We want a small folding camera drone, four rotors, ready to fly out of the box, for beginners and teenagers who buy from our online shop. Plan for 200,000 a year. It should sell at about 60 dollars, so the craft with its battery can cost us 16 dollars at most. Folded, with the propellers on, it has to fit 160 x 160 x 55 mm, because it travels in a small parcel and then in a bag. Open, keep it within 280 mm each way so people can fly it in a living room, and under 125 g ready to fly.

It's for dry days outdoors too. Use a single 3.7 V lithium cell, which our carriers accept, and plan on 16 W average and 15 minutes in the air. Buyers should swap the battery by hand and charge it outside the craft in under 5 hours from the micro-USB lead we already pack. They want live video on the phone, looking ahead and straight down, with the forward view set by hand from level to at least 40 degrees down. Control should hold at 100 m and video at 50 m.

Returns are what kill us. Beginners hit walls, so it should survive a 1 m drop onto a hard floor, in the parcel and out of it. A buyer must be able to change a broken propeller with a small screwdriver, and see at once if it's the wrong one for that corner. It mustn't switch itself on in the bag. Leave somewhere to clip on propeller guards; we'll have those made to suit. It has to pass the toy, radio and lithium transport rules.

**Design reasoning**

**What sets the size and the loads**

At the 125 g limit the four rotors lift 1.23 N, or 0.31 N each. Flight hardly loads the arms; crashes do. I take a light crash as 10 N on one pod or propeller hub, about 9 g on a 118 g craft. Energy is the other limit: 15 minutes at 16 W is 4 Wh.

**Fitting four large propellers into a small parcel**

1. *Propellers of 106 mm.* Ideal hover power is T^1.5/√(2ρA). At 1.23 N that is 4.7 W with four 106 mm discs, but 6.6 W with 75 mm discs, which would fold more easily. The larger ones win because every watt costs flight time. With the rotors 131 to 143 mm from their neighbours, the open craft measures 242 x 249 mm.

2. *Arms that fold sideways.* Fixed arms miss the parcel by over 50 mm, however the blades are turned. Arms folding under the belly would put a 41.5 mm tall rotor unit below a 28 mm body, about 70 mm in all. So each arm swings 130 degrees about a vertical pivot, 34 mm from its rotor, and lies beside the body. The rear pods come within 25.6 mm of the centreline, so the body narrows there from a half-width of 26.8 mm to about 18 mm. With all the blades turned parallel, 55 degrees from crosswise, the folded craft is about 144 x 129 x 48 mm.

3. *Blades above the roof.* The front discs reach within 13 mm of the centreline and so pass over the body. The blades run 41 to 47 mm above the ground; the roof is at 34 mm.

**Turning a large propeller with a cheap motor**

4. *Brushed 7 x 20 mm motors, geared 5 to 1.* Brushless motors would need four three-phase controllers, which the cost aim rules out. A brushed motor gives 0.65 mN m/A, less 0.15 A idle. Hover takes an estimated 2.2 mN m per rotor. Driven directly that is 2.2/0.65 + 0.15 = 3.5 A, against 1.25 A lasting. Through 9 and 45 teeth at 90% it is 2.2/(5 x 0.9)/0.65 + 0.15 = 0.9 A.

   | Each rotor | Needed | Available |
   |---|---|---|
   | Hover | 2.2 mN m (estimate) | 3.2 mN m lasting |
   | Full speed, 8,800 rpm | 3.5 mN m (estimate) | 4.2 mN m peak |

   Full throttle is therefore for short bursts.

5. *Plain bushes.* Ball bearings would mean 1.6 million a year. Two oiled bronze bushes, centred 14 mm apart, carry a hardened 1.5 mm steel shaft. The gear slides onto a flat and an E-clip holds it, so it can be changed.

6. *A keyed propeller.* The polypropylene propeller sits on a nylon adapter pressed on the shaft, and one screw holds it. The adapter has two flats, 4.5 and 9 mm long, mirrored for the other direction of turning. A wrong propeller stands 4.3 mm high, and the screw reaches only 4 mm into the adapter, so it can't be fastened. On flats of 2.5 and 5 mm it would stand 2.3 mm high and the screw would still bite 1.7 mm. It would then push downward, flip the craft at take-off and perhaps break loose as it hit.

**Arms that hold in flight and give in a crash**

7. *A detent, not a lock.* A lock would pass the whole blow to the hinge. An acetal leaf spring drops into a notch in the arm's eye and lets go at about 0.05 N m, or 1.5 N at the pod. The largest rotor reaction is 0.0042 N m, a twelfth of that.

8. *Hinge.* A 4.2 mm post moulded in the upper shell is the bearing. A screw from below runs up through it and clamps both shells. The bad case is an arm forced past its open stop: 10 N at the pod, with the stop only 4.9 mm from the pivot, puts 10 x 29.1/4.9 = 59 N on the post. So the roof round it is 1.3 mm thick, with a gusset behind the stop.

9. *Hollow arm.* The beam is 8 x 6.6 mm and carries the motor and lamp leads inside. They wind round the hinge sleeve at a radius of 3.5 mm; 130 degrees takes up 8 mm, which a loop in the stub supplies. A band and clip on the pod take the guards.

**A battery that a beginner can change**

10. *A sliding pack with blades.* A plug on a lead is cheaper, but beginners pull on the wires. The 1,400 mAh cell has a rigid case that runs in on rails from the tail. A cell 9 mm thick would lie flush with the belly, but its 1,100 mAh last only 12.2 minutes with a fifth kept back. At 11.5 mm the same plan holds 1,100 x 11.5/9 = 1,405 mAh, so the case has a tub that hangs 2.5 mm below the belly, 3 mm clear of the ground. The charging board is set to 350 mA. Four 7 A blades, two to a pole, carry 14 A; four motors at 1.6 A and 0.8 A of electronics peak at 7.2 A. A finger presses a key in the tail to free the pack. The cell has 1.4 mm above most of its top for swelling, and its thermistor bars charging outside 0 to 45 °C.

**Two views and two radios**

11. *Cameras.* The nose camera sits in a drum that tilts 45 degrees. Two O-rings of 1 mm cord, squeezed to 0.8 mm, hold the setting. The second camera looks down through the belly cover.

12. *Boards.* Control has its own radio on the flight board, so losing video doesn't lose the craft. The Wi-Fi video board lies below it, over cooling slots. The four-way lamp plug and five-way video plug can't be swapped. The processor holds a blocked motor to 2 A and cuts all four after 0.3 s.

13. *Power button.* Its top lies 0.3 mm below the roof, so a flat bag wall doesn't press it. A narrow object still can, so the processor starts the craft only on a short press followed by a long one.

**Making**

- Shells, covers, arms, camera drum, button and battery case: injection-moulded ABS. Walls are mostly 0.9 to 1.3 mm, with draft. Cored undersides, and screws from below, keep slides to the lamp holes, the lens slot and the battery's ports.
- Pinion and leaf: moulded acetal. Gear and adapters: moulded nylon. Propellers: moulded polypropylene.
- Rotor shaft: cold-headed 420 stainless wire, rolled, hardened and ground.
- Boards: FR4, 0.8 mm.
- Bought: motors, bushes, clips, O-rings, cameras, cell, connectors, the power switch, lamps and 34 screws of one diameter in two lengths.

**Assembly and service**

1. Build each arm: bushes, motor with pinion, shaft with adapter from above, gear and clip from below, then the cover.
2. In the upturned upper shell, fit the button, flight board and leaves. Set the arms on their posts and plug them in.
3. Fit the lower shell with its lamps and video board. No lead joins the shells as they close.
4. Drive the body and pivot screws, then connect the lamp and video plugs and the camera ribbons through the belly hatch. Screw on the belly cover, in which both cameras already sit.
5. Fit the propellers and slide in the battery.

A gear is reached through two screws. A motor also needs the body opened, because its leads plug in there.

**Check against the brief**

- Folded 160 x 160 x 55 mm: met only with the blades turned about as in decision 2, 144 x 129 x 48 mm. Nothing on the craft holds them there, so the packing has to. In the bag it is missed: blades turned nearly crosswise, as far as they clear each other, make it about 2 x (39.5 + 52) = 183 mm wide, so a blade holder must be added.
- Open 280 mm: met, 242 x 249 mm.
- 125 g: to be tested. The pieces at these walls, with this cell, may come to 118 g. That leaves 7 g, from which the bumpers, vent meshes and longer feet named below must come, so samples with them have to be weighed.
- 15 minutes at 16 W on 3.7 V: to be tested. It needs 4 Wh/0.8/3.7 V = 1.35 Ah with the usual fifth kept back. The cell's 1.4 Ah x 3.7 V = 5.18 Wh gives 5.18 x 0.8/16 W = 15.5 minutes. That is under 4% to spare, so the flight has to be timed.
- Charging under 5 hours: to be tested. 1,400 mAh/350 mA is 4 hours before the taper at the end.
- Battery changed by hand: to be tested. It takes no tool and about 4 N on the key, but the pull of the four blade contacts has to be measured.
- Tilt of 40 degrees: met, 45.
- Ahead and down views: a camera for each, one at a time. Live video on the phone isn't shown; it needs an app, tried with both. Range of 100 m and 50 m: to be tested.
- 1 m drop, in and out of the parcel: to be tested in it, once the packing is designed; missed out of it. At 118 g, 1.16 J stopped at 10 N takes 116 mm, and a hard floor allows far less. The hinge post at the open stop is the place to watch: the stop must give first, at a force still to be worked out, and spring back, because it is moulded in the shells. So near the pivot it takes up little of the blow. Soft bumpers must take the rest, and landings on a hub or the nose, sized from the real stopping distance; then drops onto each pod, hub and the nose must show whether that is enough.
- Propeller changed with a screwdriver: met, one screw each. Wrong one seen at once: met; it stands 4.5 - 0.2 = 4.3 mm high, out of reach of the screw's 4 mm. The longer flat leaves 0.5 mm of nylon beside the last 3.3 mm of the shaft, so the adapter's strength there has to be tested.
- Not switching on in the bag: to be tested. A flat surface can't press the button, and a single push by a narrow object, short or long, doesn't start the craft. A short push and then a long one still would, so it has to be carried about among keys and pens.
- Guards: met as a place to clip them, a band 1.9 mm proud and a 6 mm wide clip on each pod. Their grip has to be tried with the first guards.
- Toy, radio and transport rules: to be tested.
- 16 dollars: not costed. Brushed motors, moulded gears, plain bushes and one screw diameter serve it. Parts and assembly must be priced at 200,000 a year before release.
- Ready to fly out of the box: not yet. The control radio needs a handset, which has still to be designed or chosen.

Two more weak spots stay open. The pods are open for cooling, so on dry days outdoors grit can reach the gears; the vents need a mesh that still cools the motors. The rim round the downward lens is only 0.7 mm off flat ground; it needs longer feet, for which the folded height leaves 55 - 48 = 7 mm, shared with any bumpers on the hubs.

The model that follows doesn't have open stops that give, bumpers, a blade holder, vent meshes or longer feet yet. Please hold its release until they are worked out and the craft has passed the drops.

design.py (build123d, millimetres) builds the pieces and their assembly, and ends with product, the parts list, where each made piece names the folder of its shop programs. Its other words: bodies: what moves as one, the first standing still; joins: how the copies of a body hold; joints: a tree, each at 0 in the pose drawn; after: joints that move first; holds_by: the pair that keeps a setting, or hand, or load; stops: copies that meet at the end of a range; couples: gears, screws, belts and cables; cables: drawn only; order: each copy with the way it comes from, and how far; show: about six seconds of the product at work; comes_out: pulls right out; bends: pressed aside as the other moves; limbs: a latch, tab or flap that bends as part of its piece; yearly: how many are made in a year; spec: the ratings, loads, sizes and flows of such a product; drives: what moves each axis; balances: it walks, flies, swims or balances. Part 1 of 3:

FILE: design.py
"""H9 folding camera quadcopter. The nose points to -y, the left side is +x, the feet stand on z = 0."""
import math
from functools import cache

from build123d import *


WALL, SKIN = 1.0, 0.9  # the skin is that of the roof, the pods and the battery's case
TUB_WALL, TUB_FLOOR = 1.3, 1.1  # lower shell
CORNER_R, ROOT_R = 0.5, 0.3  # inside corners between walls, and the roots of ribs and bosses
DRAFT = math.tan(math.radians(1.0))
RIB_DRAFT = math.tan(math.radians(0.6))
SHUT_OFF = math.tan(math.radians(3.0))

# Thread-forming pan head screws
SCREW_D, SCREW_LENGTH, LONG_SCREW_LENGTH, SCREW_HEAD_D, SCREW_HEAD_H = 1.4, 5.0, 10.0, 2.7, 1.15
PILOT_D, CLEAR_D, SINK_D, PILOT_DEPTH = 1.05, 1.7, 3.0, 4.8
BOSS_D, SINK_BOSS_D = 3.0, 4.9

# Body: the left half of the plan at the split, as (x, y, corner radius)
BELLY, SPLIT = 6.0, 17.0
BODY_HALF = [(0, -66.4, 100), (11.5, -65.8), (23, -55), (26.8, -28.8), (19.5, -19), (18.2, 21), (22, 26), (22, 54.5, 9), (0, 63.6, 36)]
BELLY_CHAMFER = 1.0
CHEEK_FACET = [(23, -55, 12.5), (19, -58.7, 6.5), (23.6, -47, 7)]
TOP = 34.0
# Roof facets as (height over the origin, rise outward, rise aft)
ROOF = [(TOP, 0, 0), (45.7, 0, 0.26), (32.9, 0, -0.115), (40.5, -0.55, 0), (34.6, -0.2, -0.115), (57.6, -0.55, 0.345)]
SHOULDER_STEP, TAIL_FLANK = (52.2, -0.2, -0.75), (36.6, -0.45, -0.07)
NOSE_STEP_Y, NOSE_STEP_LEAN = -54.0, 1.6
BROW, CHIN_Y, CHIN_Z = 19.7, -63.3, 13.3
SEAM_X, SEAM_W, SEAM_DEPTH = 14.2, 0.4, 0.2
SEAM_NICK_FROM, SEAM_NICK_TO, SEAM_NICK = 18.4, 22.4, 0.8
NOSE_LAMP = (18.3, -55.1, 20.8)
FEET = [(18.1, -42.9, 6.4), (18.4, 36.5, 7.2)]  # x, y, length of the sole
FOOT_W, FOOT_FLARE = 3.8, 1.6
SHELL_SCREWS = [(22.8, -29.4), (15.5, 0.5), (24.2, 34.1), (17.6, 49.8)]
BOSS_TIES = [(35, 3.0), (0, 2.8), (-55, 2.5), (12, 3.5)]  # heading and length of the rib from each boss to the wall
LOWER_TIES = [(0, 0), (1, 0), (3, 4.3)]  # the bosses that have this rib in the lower shell too, and how far it runs on inward
SHELL_SEAT, SPIGOT_PLAY = 16.3, 0.25
LIP_TABS = [(19.2, -10.0), (18.5, 12.0)]

# Stubs and hinges: x and y of the pivot, heading of the open arm, skew of the stub's root
FRONT_HINGE, REAR_HINGE = (39.5, -49.5, -40, -1.7), (40.0, 52.0, 35, 0.0)
STUB_LOW, STUB_TOP, STUB_HALF, STUB_ROOT_HALF, STUB_LENGTH = 10.5, 22.8, 8.0, 8.7, 30.0
STUB_TIP, STUB_TIP_HALF, STUB_CORNER, STUB_CHAMFER = 5.0, 3.8, 2.0, 1.3
WINDOW_LOW, WINDOW_TOP = 13.5, 20.6
TAB_X, TAB_D, TAB_NECK_HALF, TAB_LOW = 7.0, 5.2, 2.3, 11.3
PIVOT_D, PIVOT_PLAY, PIVOT_SEAT, PAD_D, LOWER_PAD_D, PIVOT_CAP_H, END_PLAY = 4.2, 0.2, 12.7, 6.4, 8.0, 0.4, 0.1
FOLD, STOP_WALL_FROM, STOP_WALL_T = 130, 6.8, 1.5  # the folded arm lies against the end wall of the window
HINGE_ROOF, HINGE_ROOF_FROM = 1.3, -5.5  # the stub's roof round the hinge post, which an arm forced against its stop bends
STOP_GUSSET = [(2.1, -7.3), (4.3, -4.25), (3.3, -4.25), (2.1, -5.0)]

# Detent leaf, along the closed wall of each stub
LEAF_ROOT_T, LEAF_TIP_T, LEAF_FACE, LEAF_LOW, LEAF_H, LEAF_NOSE_R = 2.0, 0.9, -4.7, 17.4, 3.9, 1.1
LEAF_PINS, LEAF_PIN_D, LEAF_PIN_H, LEAF_ROOT_W, LEAF_PRESS = [(-15.0, -4.4), (-20.5, -4.4)], 2.6, 2.9, 4.6, 0.1
LEAF_RELIEF = 12  # degrees off the back of the nose, so that the bent leaf clears the stub's wall
NOTCH_R, NOTCH_DEPTH, NOTCH_FLANK, LEAF_PRELOAD = 0.9, 0.8, 52, 0.5

# Arm, along +x from its pivot
REACH, BEAM_HALF, BEAM_LOW, BEAM_TOP, BEAM_CHAMFER = 34.0, 4.0, 13.7, 20.3, 0.8
BEAM_SEAM, ARM_PARTING = 14.9, 17.2
ROOT_END, ROOT_CHANNEL_HALF, BLEND_R = 10.0, 2.1, 1.6
EYE_R, SLEEVE_D, LEAD_WAY_D, LEAD_WAY_TOP, LEAD_GATE = 5.0, 6.2, 8.2, 16.7, (72, 240)  # the gate spans these headings
POD_R, POD_END, POD_END_HALF, POD_END_R = 11.4, 18.5, 6.2, 2.5
POD_LOW, POD_SEAM, POD_TOP, POD_CHAMFER = 6.5, 8.0, 23.3, 1.6
POD_NOTCHES, POD_NOTCH_W, POD_NOTCH_H = (68, 116, -68, -116), 1.9, 2.6
BAND_LOW, BAND_TOP, BAND_PROUD, BAND_R = 15.8, 18.3, 1.9, 9.2
CLIP_W, CLIP_TOP, CLIP_PROUD = 6.0, 20.8, 1.0
CAP_D, CAP_TOP, CAP_LIP, CAP_HOLE_D, CAP_NOTCH_W, CAP_NOTCH_H = 8.8, 31.5, 0.9, 5.2, 1.3, 2.7
DUCT_W, DUCT_DEPTH, DUCT_WALL = 2.6, 0.8, 0.9
TUBE_D, TUBE_LOW, TUBE_TOP, TUBE_BORE = 4.8, 12.3, 28.3, 2.0
POD_SCREWS = [(45.4, 7.0, POD_SEAM), (17.4, 8.0, BEAM_SEAM)]  # x, face under the head, joint face
POD_BOSS_D, POD_BOSS_RIM = 3.7, 0.6
VENT_R, VENT_W, VENT_ARC, VENT_HOLE_D, PINION_VENT_D = 5.6, 2.2, 36, 3.3, 3.7
LAMP_X, LAMP_WINDOW_L, LAMP_WINDOW_W, LAMP_RECESS, ARM_LAMP_D = 13.2, 3.2, 2.4, 0.4, 1.8

# Rotor drive
MODULE, PINION_TEETH, GEAR_TEETH, PROFILE_SHIFT, BACKLASH = 0.4, 9, 45, 0.4, 0.1
PINION_DEDENDUM, GEAR_DEDENDUM = 1.45, 1.3  # in modules; the pinion's round root clears the corners of the gear's tips
MOTOR_X = REACH - MODULE * (PINION_TEETH + GEAR_TEETH) / 2
MOTOR_D, MOTOR_LENGTH, MOTOR_SHAFT_D, MOTOR_SHAFT_OUT = 7.0, 20.0, 1.0, 3.2
MOTOR_FACE = CAP_TOP - CAP_LIP - MOTOR_LENGTH
MOTOR_LEAD_D, LEAD_BEND_R = 0.6, 1.8
CRUSH_RIBS, CRUSH_RIB_D, CRUSH = (45, 135, 225, 315), 1.0, 0.1
PINION_LOW, PINION_W, PINION_BORE, PINION_ROOM_D = 7.8, 2.6, 0.98, 5.6
GEAR_LOW, GEAR_W, GEAR_HUB_D, GEAR_RIM_R, GEAR_WEB, GEAR_HOLE_D = 8.2, 1.8, 3.8, 7.3, 0.9, 3.2
BUSH_D, BUSH_LENGTH, BUSH_FLANGE_D, BUSH_FLANGE = 3.0, 2.5, 3.6, 0.5
ROTOR_PLAY = 0.2  # at each bush
GEAR_TOP = TUBE_LOW - BUSH_FLANGE - ROTOR_PLAY
SHAFT_D, SHAFT_TIP_D, SHAFT_LOW, SHAFT_TOP, SHAFT_FLAT, SHAFT_PLAY, ADAPTER_PRESS = 1.5, 1.4, 6.7, 37.3, 0.5, 0.04, 0.03
CIRCLIP_BORE, CIRCLIP_D, CIRCLIP_T, CIRCLIP_GAP, GROOVE_W = 1.2, 3.2, 0.3, 1.0, 0.35  # DIN 6799, size 1.2
ADAPTER_D, ADAPTER_LOW, ADAPTER_TOP, ADAPTER_FLAT = 3.2, TUBE_TOP + BUSH_FLANGE + ROTOR_PLAY, 43.0, 1.2
ADAPTER_FLATS = [(0, 4.5), (120, 9.0)]  # heading and length; mirrored for the other hand, so that a propeller seats only on its own rotor

# Propeller
PROP_D, PROP_Z, PROP_PITCH, PROP_CONING, PROP_HEADING = 106.0, 44.3, 55.0, 0.04, 35
HUB_D, HUB_LOW, CROWN_D, CROWN_H, SPINNER_D, SPINNER_TOP = 5.3, 31.5, 8.6, 2.8, 4.9, 48.0
BLADE_ROOT, BLADE_CHORDS = 3.0, [5.0, 7.5, 11.5, 14.2, 15.0, 14.6, 13.6, 12.2, 10.6, 8.6, 4.5]  # at even steps
BLADE_T, BLADE_EDGE, BLADE_CAMBER = 1.1, 0.55, 0.045

# Belly cover and cameras
COVER_HALF, COVER_LOW, COVER_END, COVER_END_SLOPE, COVER_PLAY, HATCH_END = 11.3, 3.3, -12.4, 2.0, 0.2, -18.5
COVER_SCREWS, COVER_SEAT, COVER_BOSS_D = [(11.8, -59.3), (11.8, -15.5)], 10.3, 4.7
COVER_TIES = (4.6, 6.6)  # length of the rib from each of the shell's bosses into the side wall
SLOT_LENGTH, SLOT_W, SLOT_PITCH, SLOT_ROW_PITCH, SLOT_FIRST, SLOT_STAGGER = 4.5, 1.0, 6.4, 2.65, -50.3, 3.5
BELLY_LENS_Y, LENS_PAD, LENS_PAD_H, LENS_CONE_D, LENS_CONE_LOW, BELLY_LENS_D = -39.0, 8.2, 0.9, 7.0, 0.7, 5.0
BELLY_CAMERA_W, BELLY_CAMERA_H = 6.0, 2.6
TILT_Y = CHIN_Y + CHIN_Z - COVER_LOW
TILT = 45
DRUM_R, DRUM_HALF, TRUNNION_D, TRUNNION_END = 8.7, 8.5, 3.0, 11.2
BARREL_W, BARREL_H, BARREL_R, BARREL_OUT, BEZEL_W, NOSE_LENS_D = 14.4, 10.4, 4.9, 11.8, 11.8, 8.4
NOSE_CAMERA_W, NOSE_CAMERA_FACE, NOSE_CAMERA_H = 9.0, -5.6, 3.2
DRUM_PEGS, DRUM_PEG_D = [(6.0, 4.6), (-6.0, -4.6)], 1.3
RIBBON_SLOT_W, RIBBON_SLOT_H, RIBBON_SLOT_Z = 13.0, 1.4, -1.7  # passes the 12.5 mm end of a 24-way ribbon
RING_CORD, RING_GAP, SADDLE_HALF = 1.0, 0.8, 2.9

# Battery
PACK_HALF, PACK_FRONT, PACK_HEAD_Y, PACK_HEAD_HALF, PACK_PLAY = 12.5, -10.8, 53.7, 15.5, 0.25
PACK_SEAM, PACK_TOP, RAIL_HALF, PACK_GATE_X = 17.3, 18.5, 13.6, 8.6
PACK_LEAD_IN, PACK_RAMP, MOUTH_RAMP, RAMP_LENGTH = 1.0, 0.55, 0.7, 2.4
BAY_PILOT, BAY_PILOT_END = 0.2, -5.0  # the bay closes in on the pack's nose before the blades meet
BRIDGE_FROM, BRIDGE_TO, BRIDGE_HALF = 24.5, 30.5, 14.3
HOLD_DOWN_X, RIB_T = 12.6, 1.1
LEAD_CLIPS, LEAD_CLIP_W, LEAD_CLIP_LOW = [(15.0, -45.5, 26.6), (HOLD_DOWN_X, 39.5, 24.4)], 1.2, 22.5  # x, y and top of each slot
GRIP_FIRST, GRIP_PITCH, GRIP_RIBS, GRIP_SHORT, GRIP_LONG, GRIP_H = 39.5, 1.9, 8, 6.6, 17.6, 0.35
CATCH_ROOT, CATCH_W, CATCH_SLOT, CATCH_BARB, CATCH_PLAY, CATCH_TRAVEL, CATCH_ANGLE = 44.0, 18.0, 1.0, 0.8, 0.2, 1.35, 4.7
RELEASE_HALF, RELEASE_FRONT, RELEASE_SUNK, RELEASE_GAP = 5.2, 53.5, 0.5, 0.45
CELL_SIZE, CELL_FRONT, CELL_SUNK = (22.0, 50.0, 11.5), 6.8, 2.5  # with room above it to swell; its tub hangs this far below the belly
# Four-way battery blade connector, 2.5 mm pitch
CONTACT_PITCH, CONTACT_T, CONTACT_LOW, CONTACT_H, CONTACT_LENGTH, CONTACT_FUNNEL = 2.5, 0.6, 13.0, 3.4, 4.8, 0.6
CONNECTOR_HALF, HEADER_FACE, HEADER_DEPTH, HEADER_LOW, SOCKET_DEPTH, SOCKET_H = 5.6, PACK_FRONT - 0.2, 3.2, 12.6, 7.0, 7.3
USB_Y, USB_W, USB_H = 0.8, 8.2, 3.4  # micro-USB B mouth
CHARGE_LAMP_Y, CHARGE_WINDOW_D = -5.9, 1.4

# Boards
BOARD_T = 0.8
FLIGHT_HALF, FLIGHT_FRONT, FLIGHT_REAR, FLIGHT_Z = 13.0, -39.4, 28.0, 21.3
FLIGHT_SCREWS = [(10.4, -26.8), (9.6, 16.8)]
ARM_SOCKET_X, ARM_SOCKET_FRONT, SIGNAL_SOCKET_X, VIDEO_SOCKET_X, SIGNAL_SOCKET_Y, AERIAL_PAD = 5.8, -38.0, -8.3, 7.8, FLIGHT_FRONT + 0.7, (7.0, 10.4)
BUTTON_Y, BUTTON_D, BUTTON_SUNK, BUTTON_FLANGE_Z, BUTTON_PLAY, BUTTON_TRAVEL, SWITCH_H = -18.5, 7.0, 0.3, 31.0, 0.3, 0.2, 2.5
VIDEO_HALF, VIDEO_FRONT, VIDEO_REAR, VIDEO_Z = 17.0, -42.4, -18.2, 11.8
VIDEO_SCREW, VIDEO_REST, VIDEO_PADS, VIDEO_PAD_PITCH = (14.0, -39.6), (14.0, -20.0), (14.6, -35.2), 3.6
AERIAL_SOCKET = (-4.5, -21.4)  # on the Wi-Fi module
NOSE_RIBBON_Y, BELLY_RIBBON_Y = -37.6, -26.0  # mouths of the sockets under the video board, which are reached through the belly hatch
CHARGER_HALF, CHARGER_FRONT, CHARGER_REAR, CHARGER_Z, CELL_PAD, THERMISTOR_PAD = 11.1, -9.6, 5.7, 8.8, (2.3, 0.8), (0, 3.8)
CHARGER_FINGERS = [(9.4, -8.2), (5.2, 4.8)]
# JST side-entry sockets, PH (2 mm) of four ways and SH (1 mm) of four and five: width, depth, height, wall, how far the plug stands out
PH_SOCKET, SH_SOCKET, SH5_SOCKET = (9.9, 7.6, 4.8, 0.5, 2.0), (6.0, 4.25, 2.9, 0.4, 2.0), (7.0, 4.25, 2.9, 0.4, 2.0)


# ---------------------------------------------------------------- shapes that the mouldings share
def outline(corners, z=0.0, inset=0.0):
    """A closed wire at height z through corners (x, y, radius), anticlockwise, drawn in by inset."""
    points, edges, stops = [Vector(c[0], c[1], z) for c in corners], [], []
    for k, corner in enumerate(corners):
        before, after = (points[k] - points[k - 1]).normalized(), (points[(k + 1) % len(points)] - points[k]).normalized()
        inward = Vector(-before.Y - after.Y, before.X + after.X) / (1 + before.dot(after))
        tip, turn = points[k] + inward * inset, math.atan2(before.cross(after).Z, before.dot(after))
        if len(corner) > 2:
            radius = math.copysign(corner[2], turn) - inset
            run = abs(radius * math.tan(turn / 2))
            stops.append((tip - before * run, tip + inward * radius * (1 - math.cos(turn / 2)), tip + after * run))
        else:
            stops.append((tip,))
    for k, stop in enumerate(stops):
        if len(stop) > 1:
            edges.append(Edge.make_three_point_arc(*stop))
        if (stops[(k + 1) % len(stops)][0] - stop[-1]).length > 1e-6:
            edges.append(Edge.make_line(stop[-1], stops[(k + 1) % len(stops)][0]))
    return Wire(edges)


def drafted(corners, *levels):
    """A solid of that plan through levels (z, inset)."""
    return Solid.make_loft([outline(corners, z, inset) for z, inset in sorted(levels)], ruled=True)


def rectangle(x0, x1, y0, y1, *radius):
    return [(x0, y0, *radius), (x1, y0, *radius), (x1, y1, *radius), (x0, y1, *radius)]


def symmetric(side):
    """A plan from its half on +x."""
    return side + [(-x, *rest) for x, *rest in side[::-1]]


def slab(x0, x1, y0, y1, z0, z1):
    return Solid.make_box(x1 - x0, y1 - y0, z1 - z0, Plane((x0, y0, z0)))


def rib(corners, root, tip, draft=RIB_DRAFT):
    """A rib or pocket that has its plan at the tip and widens toward the root."""
    return drafted(corners, (root, -abs(tip - root) * draft), (tip, 0))


def post(x, y, d, root, tip, draft=RIB_DRAFT):
    """A boss or cored hole that has its diameter at the tip and widens toward the root."""
    place, height = Plane((x, y, root), x_dir=(1, 0, 0), z_dir=(0, 0, tip - root)), abs(tip - root)
    return Solid.make_cone(d / 2 + height * draft, d / 2, height, place) if draft else Solid.make_cylinder(d / 2, height, place)


def pin(x, y, d, z0, z1):
    return post(x, y, d, z0, z1, 0)


def lead_in(x, y, d, mouth, depth):
    """A 45 degree chamfer at the mouth of a hole."""
    return post(x, y, d, mouth, mouth + depth, 1)


def pilot(x, y, mouth, way, depth=PILOT_DEPTH):
    return post(x, y, PILOT_D, mouth, mouth + way * depth)


def sunk_hole(x, y, mouth, seat):
    """Counterbore from below and clearance hole, for a joint face at seat."""
    return post(x, y, SINK_D, mouth - 1, seat - WALL).fuse(pin(x, y, CLEAR_D, seat - 2 * WALL, seat))


def inside_corners(builder, where=lambda middle: True, select=Select.LAST):
    """The sharp hollow edges that the last feature has left, or all of them, whose middles lie there."""
    sides = {edge: [] for edge in builder.edges(select) if where(edge @ 0.5)}
    for face in builder.faces():
        for edge in face.edges():
            if edge in sides:
                sides[edge].append((face.normal_at(edge @ 0.5), edge % 0.5))
    return [edge for edge, ((normal, way), *others) in sides.items() if any(normal.cross(other).dot(way) < -0.8 for other, _ in others)]


def rooted(feature, ground, radius):
    """A rib or boss with a radius at its root, and the patch of ground that it stands on."""
    low, high = feature.bounding_box().min, feature.bounding_box().max
    with BuildPart() as root:
        add([feature, ground])
        fillet(inside_corners(root), radius)
        add(slab(low.X - 2 * radius, high.X + 2 * radius, low.Y - 2 * radius, high.Y + 2 * radius, 0, TOP + 1), mode=Mode.INTERSECT)
    return root.part


def both(*shapes):
    return [side for shape in shapes for side in (shape, shape.mirror(Plane.YZ))]


def across(corners, half):
    """A side view (y, z) drawn across the craft."""
    return Solid.extrude(Face(Plane.YZ.offset(-half) * outline(corners)), (2 * half, 0, 0))


def under(solid, plane, inset=0.0):
    """What lies behind a plane and behind its mirror image."""
    solid = solid.split(plane.offset(-inset), keep=Keep.BOTTOM)
    return solid.mirror(Plane.YZ).split(plane.offset(-inset), keep=Keep.BOTTOM) if abs(plane.z_dir.X) > 1e-6 else solid


# ---------------------------------------------------------------- body
BODY = BODY_HALF + [(-c[0], *c[1:]) for c in BODY_HALF[-2:0:-1]]


def on_stubs(shape, hinges=(FRONT_HINGE, REAR_HINGE)):
    """Copies of a feature of the front left stub, whose closed wall is on its -y side, on all the stubs."""
    return both(*(Location((x, y, 0), heading) * (shape if heading < 0 else shape.mirror(Plane.XZ)) for x, y, heading, _ in hinges))


def stubs(*levels):
    solids = []
    for hinge in (FRONT_HINGE, REAR_HINGE):
        side = [(-STUB_LENGTH, -STUB_ROOT_HALF), (STUB_CORNER, -STUB_HALF), (STUB_TIP, -STUB_TIP_HALF)]
        plan = [(x, y + hinge[3] * (x == -STUB_LENGTH)) for x, y in side + [(x, -y) for x, y in side[::-1]]]
        solids += on_stubs(drafted(plan, *levels), [hinge])
    return solids


def windows(root, tip):
    """The openings through which the arms swing. Their ends are the stops, open and folded."""
    half, fold = BEAM_HALF - 0.04, math.radians(FOLD)
    inner, outer = [((y * math.cos(fold) - half) / math.sin(fold), y) for y in (0, 12)]
    return on_stubs(rib([inner, (-1, 0), (-1, -half), (11, -half), (11, 12), outer], root, tip, SHUT_OFF))


def stop_walls(root):
    return on_stubs(Rot(Z=FOLD) * rib(rectangle(STOP_WALL_FROM, 16, BEAM_HALF - 0.1, BEAM_HALF + STOP_WALL_T), root, SPLIT))


def facet(height, outward, aft):
    return Plane((0, 0, height), z_dir=(-outward, -aft, 1))


def over_facet(slope, inset):
    return slab(0, 40, -80, 80, -5, 60).split(facet(*slope).offset(-inset), keep=Keep.TOP)


@cache
def roof(inset):
    solid, step, flank = slab(-40, 40, -80, 80, -5, 50), facet(*SHOULDER_STEP), facet(*TAIL_FLANK)
    for slope in ROOF:
        solid = under(solid, facet(*slope), inset)
    return solid.cut(*both(slab(0, 45, 0, 85, -10, 55).split(step.offset(-inset), keep=Keep.TOP).split(flank.offset(-inset), keep=Keep.TOP)))


def nose_wedge():
    """Ahead of this step the lower shell rises to the roof."""
    return drafted(rectangle(-25.5, 25.5, -85, NOSE_STEP_Y), (SPLIT - 1, 0), (TOP, NOSE_STEP_LEAN))


def chin(low, inset=0.0, half=35.0, brow=True):
    """The side view of the nose: a brow, a short face and a quarter round down to a floor at low. The mould shuts along the inner face, which leans further."""
    front, top, floor = CHIN_Y + inset, BROW + inset, low + inset
    face = front - (top - CHIN_Z) * DRAFT
    head = [(-75, 45), (-75, top), (face, top)] if brow else [(face, top)]
    jaw = [(face + (top - floor) * SHUT_OFF, floor, CHIN_Z - floor)] if inset > WALL / 2 else [(front, CHIN_Z), (front, floor, CHIN_Z - floor)]
    return across([(75, floor), (75, head[0][1]), *head, *jaw], half)


@cache
def lower_hull(inset=0.0, floor=None):
    knee = BELLY + BELLY_CHAMFER + 0.4 * inset
    solid = drafted(BODY, (BELLY + inset - 1, BELLY_CHAMFER + (SPLIT - knee) * DRAFT + 0.4 * inset + 1), (knee, inset + (SPLIT - knee) * DRAFT), (TOP, inset - (TOP - SPLIT) * DRAFT))
    a, b, c = map(Vector, CHEEK_FACET)
    return under(solid, Plane(a, z_dir=(b - a).cross(c - a)), inset) & chin(BELLY if floor is None else floor - inset, inset)


@cache
def lower_room():
    rise = (SPLIT - STUB_LOW - STUB_CHAMFER) * DRAFT
    return lower_hull(TUB_WALL, BELLY + TUB_FLOOR).fuse(*stubs((STUB_LOW + TUB_WALL, TUB_WALL + rise + 0.6), (STUB_LOW + TUB_WALL + 0.6, TUB_WALL + rise), (SPLIT + 1, TUB_WALL - DRAFT))).cut(*stop_walls(STUB_LOW))


def upper_hull(inset):
    return drafted(BODY, (SPLIT - inset, inset * (1 - DRAFT)), (TOP + 1, inset + (TOP + 1 - SPLIT) * DRAFT))


@cache
def upper_room():
    ceiling = STUB_TOP - WALL
    hinge_roofs = on_stubs(rib(rectangle(HINGE_ROOF_FROM, STUB_TIP, -STUB_HALF, STUB_HALF), ceiling + 0.1, STUB_TOP - HINGE_ROOF, 3))
    return (upper_hull(WALL).fuse(nose_wedge()) & roof(SKIN)).fuse(*stubs((SPLIT - 1, WALL - DRAFT), (ceiling - 0.4, WALL + 0.08), (ceiling, WALL + 0.48))).cut(*stop_walls(STUB_TOP), *hinge_roofs)


def head_taper(play=0.0):
    """The pack's head narrows toward the belly, and the gap in the tail with it."""
    return drafted(rectangle(-PACK_HEAD_HALF - play, PACK_HEAD_HALF + play, -20, 70), *((z, (PACK_SEAM - z) * SHUT_OFF) for z in (BELLY - 2, PACK_TOP)))


def tail_gap():
    return rib(rectangle(-20, 20, PACK_HEAD_Y - 0.1, 72), SPLIT + 1, BELLY - 0.2) & head_taper(PACK_PLAY)


def tail_notch(top):
    """The tail gap's end in the upper shell."""
    return rib(rectangle(-PACK_HEAD_HALF - PACK_PLAY + 0.05, PACK_HEAD_HALF + PACK_PLAY - 0.05, PACK_HEAD_Y - 0.1, 70), SPLIT - 1, top, SHUT_OFF)


def hatch():
    """The opening that the belly cover closes, with the pockets for the cover's bosses."""
    half = COVER_HALF + COVER_PLAY
    return [rib(rectangle(-half, half, -70, HATCH_END), BELLY - 1, BROW), *both(*(post(x, y, COVER_BOSS_D + 2 * COVER_PLAY, BELLY - 1, COVER_SEAT, SHUT_OFF) for x, y in COVER_SCREWS))]


def under_bearings():
    return both(rib(rectangle(DRUM_HALF + 0.3, COVER_HALF, TILT_Y - SADDLE_HALF - 0.1, TILT_Y + SADDLE_HALF + 0.1), BELLY - 1, CHIN_Z + 0.05, SHUT_OFF) & hatch()[0])


def battery_bay():
    """Flared at its mouth, and narrowest where the connector mates."""
    half = PACK_HALF + PACK_PLAY
    side = [(half - BAY_PILOT, PACK_FRONT - 0.05), (half - BAY_PILOT, BAY_PILOT_END), (half, BAY_PILOT_END + RAMP_LENGTH), (half, PACK_HEAD_Y - RAMP_LENGTH), (half + MOUTH_RAMP, PACK_HEAD_Y), (half + MOUTH_RAMP, 66)]
    return rib(symmetric(side), SPLIT + 1, BELLY - 0.2)


def bridge_notch():
    """The room under the bridge, whose rear edge is ramped."""
    low = PACK_TOP + PACK_PLAY
    bridge = across([(BRIDGE_FROM - 1, low), (BRIDGE_TO - RAMP_LENGTH, low), (BRIDGE_TO + 0.1, low + PACK_RAMP), (BRIDGE_TO + 0.1, TOP), (BRIDGE_FROM - 1, TOP)], 2 * BRIDGE_HALF)
    return rib(rectangle(-BRIDGE_HALF, BRIDGE_HALF, BRIDGE_FROM, BRIDGE_TO), BELLY - 1, low + PACK_RAMP, SHUT_OFF) - bridge


def seam_nicks():
    return both(rib(rectangle(PACK_HALF, PACK_HALF + PACK_PLAY + SEAM_NICK, SEAM_NICK_FROM, SEAM_NICK_TO), BELLY - 1, BELLY + 0.6, SHUT_OFF))


def shell_screw_holes():
    return both(*(sunk_hole(x, y, BELLY, SHELL_SEAT) for x, y in SHELL_SCREWS)) + on_stubs(sunk_hole(0, 0, STUB_LOW, PIVOT_SEAT))


def foot(x, y, length, inset=0.0):
    top = BELLY + 0.6 + inset
    return Solid.make_loft([outline(rectangle(x - FOOT_W / 2 - wide, x + FOOT_W / 2 + wide, y - length / 2 - long, y + length / 2 + long), z, inset)
                            for z, wide, long in ((inset, 0, 0), (top / 2, top / 2 * DRAFT, FOOT_FLARE * 0.7), (top, top * DRAFT, FOOT_FLARE))], ruled=True)


def foot_cores():
    return both(*(foot(*place, TUB_WALL) for place in FEET))


def nose_lamp_holes(front=-70.0):
    x, y, z = NOSE_LAMP
    return both(Solid.make_cylinder(1.55, y - front, Plane((x, y, z), z_dir=(0, -1, 0))))


def trunnion_seat():
    return Solid.make_cylinder(TRUNNION_D / 2 + 0.1, 2 * TRUNNION_END + 0.6, Plane((-TRUNNION_END - 0.3, TILT_Y, CHIN_Z), z_dir=(1, 0, 0)))


@cache
def make_lower_shell():
    floor, bay, ledge = BELLY + TUB_FLOOR, PACK_HALF + PACK_PLAY, PACK_SEAM - 0.05
    bay_front = PACK_FRONT - 0.05
    with BuildPart() as shell:
        add(lower_hull() & (nose_wedge() & roof(SKIN)).fuse(slab(-40, 40, -80, 80, 0, SPLIT)))
        add(stubs((STUB_LOW, STUB_CHAMFER), (STUB_LOW + STUB_CHAMFER, (SPLIT - STUB_LOW - STUB_CHAMFER) * DRAFT), (SPLIT, 0)))
        add(both(*(foot(*place) for place in FEET)))
        add([lower_room(), *foot_cores(), *windows(SPLIT + 1, WINDOW_LOW)], mode=Mode.SUBTRACT)
        # round tabs that back the open arms when these are pressed down
        add(on_stubs(pin(TAB_X, 0, TAB_D, TAB_LOW, WINDOW_LOW).fuse(slab(STUB_TIP - 0.8, TAB_X, -TAB_NECK_HALF, TAB_NECK_HALF, TAB_LOW + 0.1, WINDOW_LOW))))
        # thrust pads of the hinges, which also floor the leads' way, and ribs under the detent leaves
        add(on_stubs(post(0, 0, LOWER_PAD_D, STUB_LOW + 0.9, BEAM_LOW - END_PLAY, DRAFT)))
        add(on_stubs(Pos(*LEAF_PINS[0]) * rib(rectangle(-0.5, 0.5, -1.6, 2.0), STUB_LOW + 0.9, LEAF_LOW - 0.15)))
        # screw bosses, and tabs that locate the upper shell
        add(both(*(post(x, y, SINK_BOSS_D, floor - 0.2 if x < 24 else STUB_LOW + 0.9, SPLIT) for x, y in SHELL_SCREWS)))
        add(both(*(Location((*SHELL_SCREWS[k], 0), BOSS_TIES[k][0]) * rib(rectangle(-inward, BOSS_TIES[k][1], -0.8, 0.8), floor - 0.1, SPLIT) for k, inward in LOWER_TIES)))
        add(both(*(rib(rectangle(x - 2.8, x - 1.2, y - 0.7, y + 0.7), floor - 0.2, SPLIT + 1.5).fuse(rib(rectangle(x - 1.6, x - 0.6, y - 0.65, y + 0.65), floor - 0.1, SPLIT - 0.3)) for x, y in LIP_TABS)))
        # battery bay: the tops of its walls are the rails, and a bridge holds the pack down
        side = [(bay + TUB_WALL, bay_front - TUB_WALL), (bay + TUB_WALL, PACK_HEAD_Y - RAMP_LENGTH), (bay + TUB_WALL + MOUTH_RAMP, PACK_HEAD_Y)]
        add(rooted(rib(symmetric(side), floor - 0.2, ledge), slab(-40, 40, -80, 80, floor - 0.2, floor), CORNER_R) & lower_hull(0.2))
        add(battery_bay(), mode=Mode.SUBTRACT)
        add(rib(rectangle(-BRIDGE_HALF - TUB_WALL, BRIDGE_HALF + TUB_WALL, BRIDGE_FROM + 0.3, BRIDGE_TO - 0.3), floor - 0.2, PACK_TOP + PACK_PLAY + PACK_RAMP + SKIN, SHUT_OFF))
        add([bridge_notch(), tail_gap(), *seam_nicks()], mode=Mode.SUBTRACT)
        # ramps that lift the pack's flanges onto the rails, the notch for the flight board's blades, and room for the pack's gate marks
        add(across([(PACK_HEAD_Y - 1.5 * RAMP_LENGTH, ledge), (PACK_HEAD_Y, ledge - 2 * MOUTH_RAMP), (PACK_HEAD_Y, ledge)], bay + 1.5 + MOUTH_RAMP), mode=Mode.SUBTRACT)
        add(rib(rectangle(-CONNECTOR_HALF - 0.3, CONNECTOR_HALF + 0.3, bay_front - 2, bay_front + 1), SPLIT + 1, HEADER_LOW - 0.4, SHUT_OFF), mode=Mode.SUBTRACT)
        add(rib(rectangle(-PACK_GATE_X - 2.2, PACK_GATE_X + 2.2, bay_front - 2, bay_front + 1), SPLIT + 1, PACK_SEAM - 1.6, SHUT_OFF), mode=Mode.SUBTRACT)
        # belly cover: hatch, arched bosses and the upper halves of the camera's bearings
        add(hatch()[0], mode=Mode.SUBTRACT)
        add(both(*(rib(rectangle(x, x + tie, y - 0.8, y + 0.8), floor + (0.3 if y < TILT_Y else -0.2), COVER_SEAT + 3.5) for (x, y), tie in zip(COVER_SCREWS, COVER_TIES))))
        add(both(*(post(x, y, BOSS_D + 0.2, COVER_SEAT, COVER_SEAT + PILOT_DEPTH + WALL) for x, y in COVER_SCREWS)))
        add(hatch()[1:] + both(*(pilot(x, y, COVER_SEAT, 1) for x, y in COVER_SCREWS)), mode=Mode.SUBTRACT)
        add(both(rib(rectangle(DRUM_HALF + RING_GAP + 0.03, COVER_HALF + 1.5, TILT_Y - SADDLE_HALF, TILT_Y + SADDLE_HALF), floor - 0.2, CHIN_Z + SADDLE_HALF)))
        add([*under_bearings(), trunnion_seat(), *nose_lamp_holes()], mode=Mode.SUBTRACT)
        # posts of the video board
        add(both(post(*VIDEO_SCREW, BOSS_D + 0.2, floor - 0.2, VIDEO_Z), post(*VIDEO_REST, 2.0, floor - 0.2, VIDEO_Z)))
        add(both(pilot(*VIDEO_SCREW, VIDEO_Z, -1)), mode=Mode.SUBTRACT)
        # counterbores, and the sockets for the upper shell's bosses
        add(shell_screw_holes(), mode=Mode.SUBTRACT)
        add(both(*(post(x, y, BOSS_D + SPIGOT_PLAY, SPLIT, SHELL_SEAT, 0.15) for x, y in SHELL_SCREWS)), mode=Mode.SUBTRACT)
        add(on_stubs(post(0, 0, PIVOT_D + SPIGOT_PLAY, BEAM_LOW, PIVOT_SEAT, 0.1)), mode=Mode.SUBTRACT)
        # seam line on each side of the belly cover
        add(both(slab(SEAM_X - SEAM_W / 2, SEAM_X + SEAM_W / 2, CHIN_Y - 1, COVER_END + 1.2, BELLY - 1, BROW) - chin(BELLY, SEAM_DEPTH)), mode=Mode.SUBTRACT)
    return shell.part


def button_hole():
    return post(0, BUTTON_Y, BUTTON_D + 0.35, BUTTON_FLANGE_Z, TOP + 1)


def release_notch():
    half = RELEASE_HALF + RELEASE_GAP
    return rib(rectangle(-half, half, RELEASE_FRONT - RELEASE_GAP + 0.3, 70), TOP, PACK_TOP + PACK_PLAY, SHUT_OFF)


def mouth_ramp():
    """The chamfer on the tail wall's lower edge."""
    low = PACK_TOP + PACK_PLAY
    return tail_notch(low + 0.5) - drafted(BODY, (low, 0.5), (low + 1, -0.5))


@cache
def make_upper_shell():
    ceiling, board_top, leaf_top = STUB_TOP - WALL, FLIGHT_Z + BOARD_T, LEAF_LOW + LEAF_H
    thread_from = PIVOT_SEAT - WALL + LONG_SCREW_LENGTH + 0.5 - PILOT_DEPTH
    under_skin = (upper_hull(WALL / 2) & roof(WALL / 2)).fuse(slab(-50, 50, -70, 70, 0, ceiling + 0.2))
    with BuildPart() as shell:
        add(upper_hull(0).fuse(lower_hull() & nose_wedge()) & roof(0))
        add(stubs((SPLIT, 0), (STUB_TOP - 0.8, (STUB_TOP - 0.8 - SPLIT) * DRAFT), (STUB_TOP, 0.8)))
        add([upper_room(), *windows(SPLIT - 1, WINDOW_TOP)], mode=Mode.SUBTRACT)
        # radii under the roof, at the stubs' roots and along the stop walls
        fillet(inside_corners(shell, lambda p: p.Z > STUB_TOP + 0.1 and p.Y > NOSE_STEP_Y, Select.ALL), CORNER_R)
        fillet(inside_corners(shell, lambda p: p.Z < STUB_TOP + 0.1 and abs(p.X) < STUB_LENGTH, Select.ALL), CORNER_R)
        fillet([edge for edge in inside_corners(shell, lambda p: p.Z > ceiling - 0.1 and abs(p.X) > STUB_LENGTH, Select.ALL) if edge.length > BEAM_HALF], ROOT_R)
        add([tail_notch(PACK_TOP + PACK_PLAY), mouth_ramp(), release_notch()], mode=Mode.SUBTRACT)
        # ribs that hold the pack down from the tail to the bridge, and slots that grip the arms' leads
        (clip_x, clip_y, _), _ = LEAD_CLIPS
        add(both(rib(rectangle(clip_x - RIB_T / 2, clip_x + RIB_T / 2, clip_y - 2, clip_y + 2), TOP, LEAD_CLIP_LOW) & under_skin))
        fillet(inside_corners(shell), ROOT_R)
        hold_down = rib(rectangle(HOLD_DOWN_X - RIB_T / 2, HOLD_DOWN_X + RIB_T / 2, BRIDGE_TO + 0.3, 70), TOP, PACK_TOP + PACK_PLAY)
        add(both(rooted(hold_down, over_facet(ROOF[4], SKIN), ROOT_R) & under_skin & upper_hull(0.7)))
        add(both(*(rib(rectangle(x - 1, x + 1, y - LEAD_CLIP_W / 2, y + LEAD_CLIP_W / 2), SPLIT, top, DRAFT) for x, y, top in LEAD_CLIPS)), mode=Mode.SUBTRACT)
        # hinge posts with their thrust pads, gussets behind the open arms' stops, and pins for the detent leaves
        add(on_stubs(rib(STOP_GUSSET, ceiling + 0.2, ARM_PARTING)))
        add(on_stubs(post(0, 0, PAD_D, ceiling + 0.2, BEAM_TOP + END_PLAY, DRAFT)) + on_stubs(post(0, 0, PAD_D - 2 * PIVOT_CAP_H, STUB_TOP, STUB_TOP + PIVOT_CAP_H, 1)))
        fillet(inside_corners(shell), ROOT_R)
        add(on_stubs(post(0, 0, PIVOT_D, BEAM_TOP + 0.5, PIVOT_SEAT + 0.3).fuse(post(0, 0, PIVOT_D - 0.6, PIVOT_SEAT + 0.3, PIVOT_SEAT, 1))))
        for x, y in LEAF_PINS:
            add([shoulder & under_skin for shoulder in on_stubs(post(x, y, LEAF_PIN_D + 0.8, TOP, leaf_top))])
            add(on_stubs(pin(x, y, LEAF_PIN_D, leaf_top - LEAF_PIN_H + 0.3, leaf_top).fuse(post(x, y, LEAF_PIN_D - 0.6, leaf_top - LEAF_PIN_H + 0.3, leaf_top - LEAF_PIN_H, 1))))
        # bosses for the lower shell and the flight board
        add(both(*(post(x, y, BOSS_D, TOP, SHELL_SEAT) & roof(WALL / 2) if x < 24 else post(x, y, BOSS_D, ceiling + 0.2, SHELL_SEAT) for x, y in SHELL_SCREWS)))
        fillet(inside_corners(shell, lambda p: p.Y < BUTTON_Y), ROOT_R)
        add(both(*(Location((x, y, 0), heading) * rib(rectangle(1, length, -0.45, 0.45), TOP, SPLIT + 0.2) & roof(WALL / 2) & slab(0, 40, -80, 80, 0, TOP if x < 24 else ceiling + 0.2)
                   for (x, y), (heading, length) in zip(SHELL_SCREWS, BOSS_TIES))))
        add(both(*(post(x, y, BOSS_D, TOP, board_top) & roof(WALL / 2) for x, y in FLIGHT_SCREWS)))
        fillet(inside_corners(shell, lambda p: p.Y > 0), ROOT_R)
        add(both(*(pilot(x, y, SHELL_SEAT, 1) for x, y in SHELL_SCREWS), *(pilot(x, y, board_top, 1) for x, y in FLIGHT_SCREWS)), mode=Mode.SUBTRACT)
        # each pivot screw runs up through the root of its post
        add(on_stubs(post(0, 0, SCREW_D + 0.15, PIVOT_SEAT, thread_from).fuse(pilot(0, 0, thread_from, 1))), mode=Mode.SUBTRACT)
        # collar that guides the power button
        add(post(0, BUTTON_Y, BUTTON_D + 2.4, TOP - WALL / 2, BUTTON_FLANGE_Z + BUTTON_PLAY))
        fillet(inside_corners(shell), CORNER_R)
        add(button_hole(), mode=Mode.SUBTRACT)
    return shell.part


def make_power_button():
    """Its top lies under the roof's, so that a hand round the body or the bag's wall doesn't press it."""
    plunger, top = FLIGHT_Z + BOARD_T + SWITCH_H, TOP - BUTTON_SUNK
    with BuildPart() as button:
        add(post(0, 0, BUTTON_D, BUTTON_FLANGE_Z, top))
        chamfer(button.edges().sort_by(Axis.Z)[-1], 0.3)
        add(pin(0, 0, BUTTON_D + 2.2, BUTTON_FLANGE_Z - WALL, BUTTON_FLANGE_Z))
        add(post(0, 0, BUTTON_D - 2 * WALL, BUTTON_FLANGE_Z - WALL, top - WALL), mode=Mode.SUBTRACT)
        add(post(0, 0, 1.8, top - WALL / 2, plunger))
    return button.part


# ---------------------------------------------------------------- belly cover and nose camera
def barrel(back, front):
    """The nose camera's barrel, along -y from the tilt axis."""
    plan = rectangle(-BARREL_W / 2, BARREL_W / 2, -BARREL_H / 2, BARREL_H / 2, BARREL_R)
    return Plane.XZ * rib(plan, back, front)


def slot_end(low):
    half, top = BARREL_W / 2 + 0.3, BARREL_H / 2 + 0.07
    return [(-half, low), (half, low), (half, top, BARREL_R - 0.3), (-half, top, BARREL_R - 0.3)]


def lens_slot():
    """The path of the barrel from level to fully tilted. Its ends are the stops."""
    half, out = BARREL_W / 2 + 0.3, BARREL_OUT + 1
    level = Solid.extrude(Face(Plane.XZ.offset(4) * outline(slot_end(-1))), (0, -out, 0))
    between = across([(-4, 0), (-out, 0), (-out * math.cos(math.radians(TILT)), -out * math.sin(math.radians(TILT))), (-4 * math.cos(math.radians(TILT)), -4 * math.sin(math.radians(TILT)))], half)
    return Pos(0, TILT_Y, CHIN_Z) * level.fuse(between, Rot(X=TILT) * level.mirror(Plane.XY))


def cover_hull(inset=0.0):
    plan = drafted(rectangle(-COVER_HALF, COVER_HALF, -70, 0), (0, inset + BROW * RIB_DRAFT), (BROW - 0.1 + inset, inset - inset * RIB_DRAFT))
    end = Plane((0, COVER_END, BELLY), z_dir=(0, BELLY - COVER_LOW, -COVER_END_SLOPE))
    return under(plan & chin(COVER_LOW, inset, brow=False), end, inset)


def cover_step(half):
    """Aft of the hatch the cover's walls step down onto the belly."""
    return rib(rectangle(-half, half, HATCH_END - COVER_PLAY, half), BROW, BELLY, SHUT_OFF)


def cover_screw_holes():
    return both(*(sunk_hole(x, y, COVER_LOW, COVER_SEAT) for x, y in COVER_SCREWS))


@cache
def make_belly_cover():
    floor, pad_low = COVER_LOW + WALL, COVER_LOW - LENS_PAD_H
    pad = rectangle(-LENS_PAD / 2, LENS_PAD / 2, BELLY_LENS_Y - LENS_PAD / 2, BELLY_LENS_Y + LENS_PAD / 2)
    slots = [(row * SLOT_ROW_PITCH, SLOT_FIRST + k * SLOT_PITCH + SLOT_STAGGER * (row % 2 == 0)) for row in range(-3, 4) for k in range(5)]
    with BuildPart() as cover:
        add(cover_hull())
        add([cover_hull(WALL), chin(BELLY, WALL), cover_step(15)], mode=Mode.SUBTRACT)
        with BuildSketch(Plane.XY.offset(COVER_LOW)):
            with Locations(*slots):
                SlotOverall(SLOT_LENGTH, SLOT_W, rotation=90)
            with Locations((0, BELLY_LENS_Y)):
                Rectangle(LENS_PAD + 1.2, LENS_PAD + 0.6, mode=Mode.SUBTRACT)
        extrude(amount=WALL, mode=Mode.SUBTRACT)
        # pad and cone round the downward lens, and the camera's pocket
        add(drafted(pad, (pad_low, 0.3), (pad_low + 0.3, 0), (floor + 1.0, 0)))
        add(post(0, BELLY_LENS_Y, LENS_CONE_D, pad_low, LENS_CONE_LOW, 0.15))
        add(drafted(pad, (pad_low + WALL, (LENS_PAD - BELLY_CAMERA_W) / 2 - 0.05), (floor + 1.0, (LENS_PAD - BELLY_CAMERA_W) / 2 - 0.1)), mode=Mode.SUBTRACT)
        add(pin(0, BELLY_LENS_Y, BELLY_LENS_D + 0.2, 0, floor), mode=Mode.SUBTRACT)
        # screw bosses: their outer halves lie flush with the shell
        add(both(*(post(x, y, COVER_BOSS_D, COVER_LOW, COVER_SEAT, SHUT_OFF) & chin(BELLY).fuse(cover_hull(WALL / 2)) for x, y in COVER_SCREWS)))
        # lower halves of the camera's bearings
        add(both(rib(rectangle(DRUM_HALF + RING_GAP, COVER_HALF - 0.4, TILT_Y - SADDLE_HALF, TILT_Y + SADDLE_HALF), floor - 0.3, CHIN_Z - 0.05)))
        add([trunnion_seat(), lens_slot(), *cover_screw_holes()], mode=Mode.SUBTRACT)
    return cover.part


def half_drum(inset=0.0):
    """The half of the camera drum on the -y side of its axis."""
    ends = Plane.XZ * drafted(rectangle(-DRUM_HALF, DRUM_HALF, -12, 12), (0, inset), (12, inset + 12 * RIB_DRAFT))
    return Solid.make_cylinder(DRUM_R - inset, 20, Plane.YZ.offset(-10)) & ends


def half_trunnions():
    return both(Solid.make_cylinder(TRUNNION_D / 2, TRUNNION_END - DRUM_HALF + 0.5, Plane.YZ.offset(DRUM_HALF - 0.5)) & slab(0, 15, -5, 0, -5, 5))


@cache
def make_camera_front():
    pocket = NOSE_CAMERA_W / 2 + 0.05
    with BuildPart() as front:
        add([half_drum(), barrel(5.0, BARREL_OUT), *half_trunnions()])
        add(half_drum(WALL), mode=Mode.SUBTRACT)
        # frame that takes the camera module, and sockets for the back's pegs
        add(Plane.XZ * rib(rectangle(-pocket - 1.3, pocket + 1.3, -pocket - 1.3, pocket + 1.3), DRUM_R, -NOSE_CAMERA_FACE - 1.5) & half_drum(WALL / 2))
        add([Plane.XZ * post(x, z, 3.2, DRUM_R, 0) & half_drum(WALL / 2) for x, z in DRUM_PEGS])
        add(Plane.XZ * rib(rectangle(-pocket, pocket, -pocket, pocket), 0, -NOSE_CAMERA_FACE), mode=Mode.SUBTRACT)
        add([Plane.XZ * pin(x, z, DRUM_PEG_D + 0.1, 0, 2.4) for x, z in DRUM_PEGS], mode=Mode.SUBTRACT)
        add(Plane.XZ * post(0, 0, NOSE_LENS_D + 0.1, 0, BARREL_OUT), mode=Mode.SUBTRACT)
        # crescents on each side of the lens ring
        with BuildSketch(Plane.XZ.offset(BARREL_OUT)):
            Ellipse(BEZEL_W / 2, NOSE_LENS_D / 2 + 0.45)
            Circle(NOSE_LENS_D / 2 + 0.7, mode=Mode.SUBTRACT)
        extrude(amount=-0.5, mode=Mode.SUBTRACT)
    return front.part


@cache
def make_camera_back():
    with BuildPart() as back:
        add([half.mirror(Plane.XZ) for half in (half_drum(), *half_trunnions())])
        add(half_drum(WALL).mirror(Plane.XZ), mode=Mode.SUBTRACT)
        add([Plane.XZ * post(x, z, 2.6, -DRUM_R, 0) & half_drum(WALL / 2).mirror(Plane.XZ) for x, z in DRUM_PEGS])
        add([Plane.XZ * pin(x, z, DRUM_PEG_D, 0, 2.0) for x, z in DRUM_PEGS])
        # finger behind the camera module, and the ribbon's slot
        add(Plane.XZ * post(0, 1.5, 1.8, -DRUM_R + 0.6, -NOSE_CAMERA_FACE - NOSE_CAMERA_H - 0.1))
        add(slab(-RIBBON_SLOT_W / 2, RIBBON_SLOT_W / 2, 5, DRUM_R + 1, RIBBON_SLOT_Z - RIBBON_SLOT_H / 2, RIBBON_SLOT_Z + RIBBON_SLOT_H / 2), mode=Mode.SUBTRACT)
    return back.part


# ---------------------------------------------------------------- arm
def pod(*levels):
    """The pod's plan, a circle round the gear drawn out to a flat end behind the motor, through levels (z, inset)."""
    flank = math.asin(POD_R / math.hypot(REACH - POD_END, POD_END_HALF)) - math.atan2(POD_END_HALF, REACH - POD_END)
    far = POD_END_HALF + (REACH + POD_R - POD_END) * math.tan(flank)
    return drafted([(POD_END, -POD_END_HALF, POD_END_R), (REACH + POD_R, -far, POD_R), (REACH + POD_R, far, POD_R), (POD_END, POD_END_HALF, POD_END_R)], *levels)


def beam(start, end, *levels):
    """A length of the beam, through levels (z, inset)."""
    return drafted(rectangle(start, end, -BEAM_HALF, BEAM_HALF), *levels)


def beam_floor(start, end):
    return beam(start - 2, end + 2, (BEAM_LOW, BEAM_CHAMFER), (BEAM_SEAM - 0.5, 0.03), (BEAM_SEAM, 0.03)) & slab(start, end, -10, 10, 0, POD_TOP)


def polar(angle, radius):
    return radius * math.cos(math.radians(angle)), radius * math.sin(math.radians(angle))


def duct(wall=0.0):
    """The plan of the duct behind the motor that takes both of its leads."""
    return rectangle(MOTOR_X - MOTOR_D / 2 - DUCT_DEPTH - wall, MOTOR_X - 1.5, -DUCT_W / 2 - wall, DUCT_W / 2 + wall, DUCT_DEPTH + wall)

@cache
def arm_room():
    """All that the mould's core forms from below."""
    deck, ceiling = POD_TOP - SKIN, BEAM_TOP - WALL
    swell = post(POD_SCREWS[0][0] + 1.4, 0, 2 * BOSS_D, POD_TOP, POD_LOW)  # of the wall, behind the outer screw
    return (pod((POD_SEAM - 1, SKIN + 0.08), (deck, SKIN + 0.08 + (deck - POD_SEAM + 1) * RIB_DRAFT)) - swell).fuse(
        beam(ROOT_END - WALL + 0.03, POD_END + 3, (BEAM_SEAM - 1, WALL), (ceiling, WALL + 0.06)),
        rib(rectangle(EYE_R + 0.2, ROOT_END + 1, -ROOT_CHANNEL_HALF, ROOT_CHANNEL_HALF), BEAM_LOW - 1, ceiling),
        rib(rectangle(POD_END - 0.5, POD_END + 2, WALL - BEAM_HALF + 0.1, BEAM_HALF - WALL - 0.1), POD_SEAM - 1, BEAM_SEAM))


def lead_way():
    """Under the eye the leads pass the sleeve on the outside of the fold and wind onto it as the arm folds. The gate faces the stub's inside at every angle."""
    first, last = LEAD_GATE
    gate = [(0, 0), *(polar(first + (last - first) * k / 3, 2 * EYE_R) for k in range(4))]
    channel = rectangle(0, EYE_R + 1, 0.1 - ROOT_CHANNEL_HALF, ROOT_CHANNEL_HALF - 0.1)
    return [post(0, 0, LEAD_WAY_D, BEAM_LOW - 1, LEAD_WAY_TOP), *(rib(plan, BEAM_LOW - 1, LEAD_WAY_TOP) for plan in (gate, channel))]


def motor_seat():
    """The can lies between the cap's lip and the cover's cradle; four crush ribs keep it from turning."""
    lip = CAP_TOP - CAP_LIP
    ribs = [Pos(MOTOR_X, 0) * post(*polar(angle, MOTOR_D / 2 - CRUSH + CRUSH_RIB_D / 2), CRUSH_RIB_D - 2 * (lip - BEAM_SEAM) * RIB_DRAFT, lip, BEAM_SEAM) for angle in CRUSH_RIBS]
    return [post(MOTOR_X, 0, MOTOR_D - 0.02, BEAM_SEAM, lip).cut(*ribs).fuse(pin(MOTOR_X, 0, CAP_HOLE_D, lip, CAP_TOP)), rib(duct(), BEAM_SEAM, lip)]


def arm_notches():
    """All that the mould's cavity forms from above."""
    round_pod = [Pos(REACH, 0) * Rot(Z=angle) * rib(rectangle(POD_R - 1.9, POD_R + 2, -POD_NOTCH_W / 2, POD_NOTCH_W / 2), POD_TOP + 1, POD_TOP - POD_NOTCH_H, 0.05) for angle in POD_NOTCHES]
    round_cap = [Pos(MOTOR_X, 0) * Rot(Z=angle) * rib(rectangle(CAP_HOLE_D / 2 - 0.3, CAP_D, -CAP_NOTCH_W / 2, CAP_NOTCH_W / 2), CAP_TOP + 1, CAP_TOP - CAP_NOTCH_H, 0.05) for angle in range(-120, 180, 60)]
    # V notches that take the leaf's nose, open and folded, with a lead-in for fitting the arm
    apex, (run, half) = EYE_R - NOTCH_DEPTH + LEAF_NOSE_R * (1 - 1 / math.cos(math.radians(NOTCH_FLANK))), polar(90 - NOTCH_FLANK, 3.5)
    notch = drafted([(apex + run, -half), (apex + run, half), (apex, 0, NOTCH_R)], (ARM_PARTING, 0), (BEAM_TOP - 0.6, -0.03), (BEAM_TOP + 0.2, -0.6))
    detents = [Rot(Z=-90 - angle) * notch for angle in (0, FOLD)]
    upper_seat = pin(REACH, 0, BUSH_D - 0.04, TUBE_TOP - BUSH_LENGTH - 0.2, TUBE_TOP).fuse(lead_in(REACH, 0, BUSH_D - 0.04, TUBE_TOP, -0.15))
    return [*round_pod, *round_cap, *detents, upper_seat, post(0, 0, PIVOT_D + PIVOT_PLAY, BEAM_TOP + 1, BEAM_LOW)]


@cache
def make_arm_cw():
    """The arm of the clockwise rotors, which folds toward +y."""
    deck, ceiling = POD_TOP - SKIN, BEAM_TOP - WALL
    (outer_x, _, _), (inner_x, _, _) = POD_SCREWS
    levels = (BEAM_SEAM, 0.03), (ARM_PARTING, 0), (BEAM_TOP - 0.4, 0.03), (BEAM_TOP, 0.4)
    blend = [(POD_END - BLEND_R, BEAM_HALF - 0.1), (POD_END + 0.3, BEAM_HALF - 0.1, BLEND_R), (POD_END + 0.3, BEAM_HALF + BLEND_R), (POD_END + 1.5, BEAM_HALF + BLEND_R)]
    with BuildPart() as arm:
        add(pod((POD_SEAM, (ARM_PARTING - POD_SEAM) * RIB_DRAFT), (ARM_PARTING, 0), (POD_TOP - 0.7, (POD_TOP - ARM_PARTING) * RIB_DRAFT), (POD_TOP, 0.7)))
        # beam and eye; as far as the stub reaches, the beam has thick walls and no cover
        add([beam(0, POD_END + 1, *levels), Solid.make_loft([Wire.make_circle(EYE_R - inset, Plane.XY.offset(z)) for z, inset in levels], ruled=True), beam_floor(LEAD_WAY_D / 2 + 0.1, ROOT_END)])
        add(drafted([(x, -y, *radius) for x, y, *radius in blend] + blend[::-1], *levels[:3]))
        # band and clip for the propeller guard
        add([post(REACH + POD_R + BAND_PROUD - BAND_R, 0, 2 * BAND_R, ARM_PARTING, edge, DRAFT) for edge in (BAND_LOW, BAND_TOP)])
        add(post(REACH, 0, 2 * (POD_R + CLIP_PROUD), BAND_TOP, CLIP_TOP, DRAFT) & rib(rectangle(REACH, REACH + 20, -CLIP_W / 2, CLIP_W / 2), BAND_LOW, CAP_TOP, DRAFT))
        add([arm_room(), *lead_way()], mode=Mode.SUBTRACT)
        # radii under the deck and in the beam
        fillet(inside_corners(arm, lambda p: abs(p.Z - deck) < 0.01, Select.ALL), CORNER_R)
        fillet(inside_corners(arm, lambda p: abs(p.Z - ceiling) < 0.01 and abs(p.Y) > 1, Select.ALL), CORNER_R)
        # sleeve on the hinge post
        add(post(0, 0, SLEEVE_D, LEAD_WAY_TOP + 0.2, BEAM_LOW))
        fillet(inside_corners(arm), ROOT_R)
        cap, plate = post(MOTOR_X, 0, CAP_D, ceiling, CAP_TOP), slab(0, REACH, -POD_R, POD_R, deck, POD_TOP)
        add([cap - arm_room(), rib(duct(DUCT_WALL), ceiling + 0.2, CAP_TOP)])
        add(rooted(cap, plate, CORNER_R) & pod((deck + 0.2, 0.8), (POD_TOP + 2 * CORNER_R, 0.85)))
        add(rooted(post(MOTOR_X, 0, CAP_D + 0.1, deck + 0.2, ceiling), plate, CORNER_R) & pod((BEAM_SEAM, 0.3), (deck + 0.3, 0.5)))
        # tube for the two bushes, braced to the wall
        add([post(REACH, 0, TUBE_D, deck + 0.2, tip) for tip in (TUBE_LOW, TUBE_TOP)])
        fillet(inside_corners(arm), CORNER_R)
        add([Pos(REACH, 0) * Rot(Z=angle) * rib(rectangle(1.5, POD_R - 0.7, -0.45, 0.45), deck + 0.2, ceiling - 1) for angle in (0, 92, -92)])
        fillet(inside_corners(arm, lambda p: p.Z > ceiling), ROOT_R)
        add([pin(REACH, 0, BUSH_D - 0.04, TUBE_LOW, TUBE_LOW + BUSH_LENGTH + 0.2), lead_in(REACH, 0, BUSH_D - 0.04, TUBE_LOW, 0.15),
             post(REACH, 0, TUBE_BORE, TUBE_LOW, TUBE_TOP - BUSH_LENGTH)], mode=Mode.SUBTRACT)
        # bosses for the cover
        add([post(outer_x, 0, BOSS_D, BAND_LOW + 0.5, POD_SEAM), post(inner_x, 0, BOSS_D, ceiling + 0.2, BEAM_SEAM)])
        add([pilot(x, 0, seat, 1, PILOT_DEPTH - 0.2) for x, _, seat in POD_SCREWS], mode=Mode.SUBTRACT)
        add(motor_seat(), mode=Mode.SUBTRACT)
        add(arm_notches(), mode=Mode.SUBTRACT)
    return arm.part


def other_hand(piece):
    with BuildPart() as mirrored:
        add(piece)
        mirror(about=Plane.XZ, mode=Mode.REPLACE)
    return mirrored.part


def make_arm_ccw():
    return other_hand(make_arm_cw())
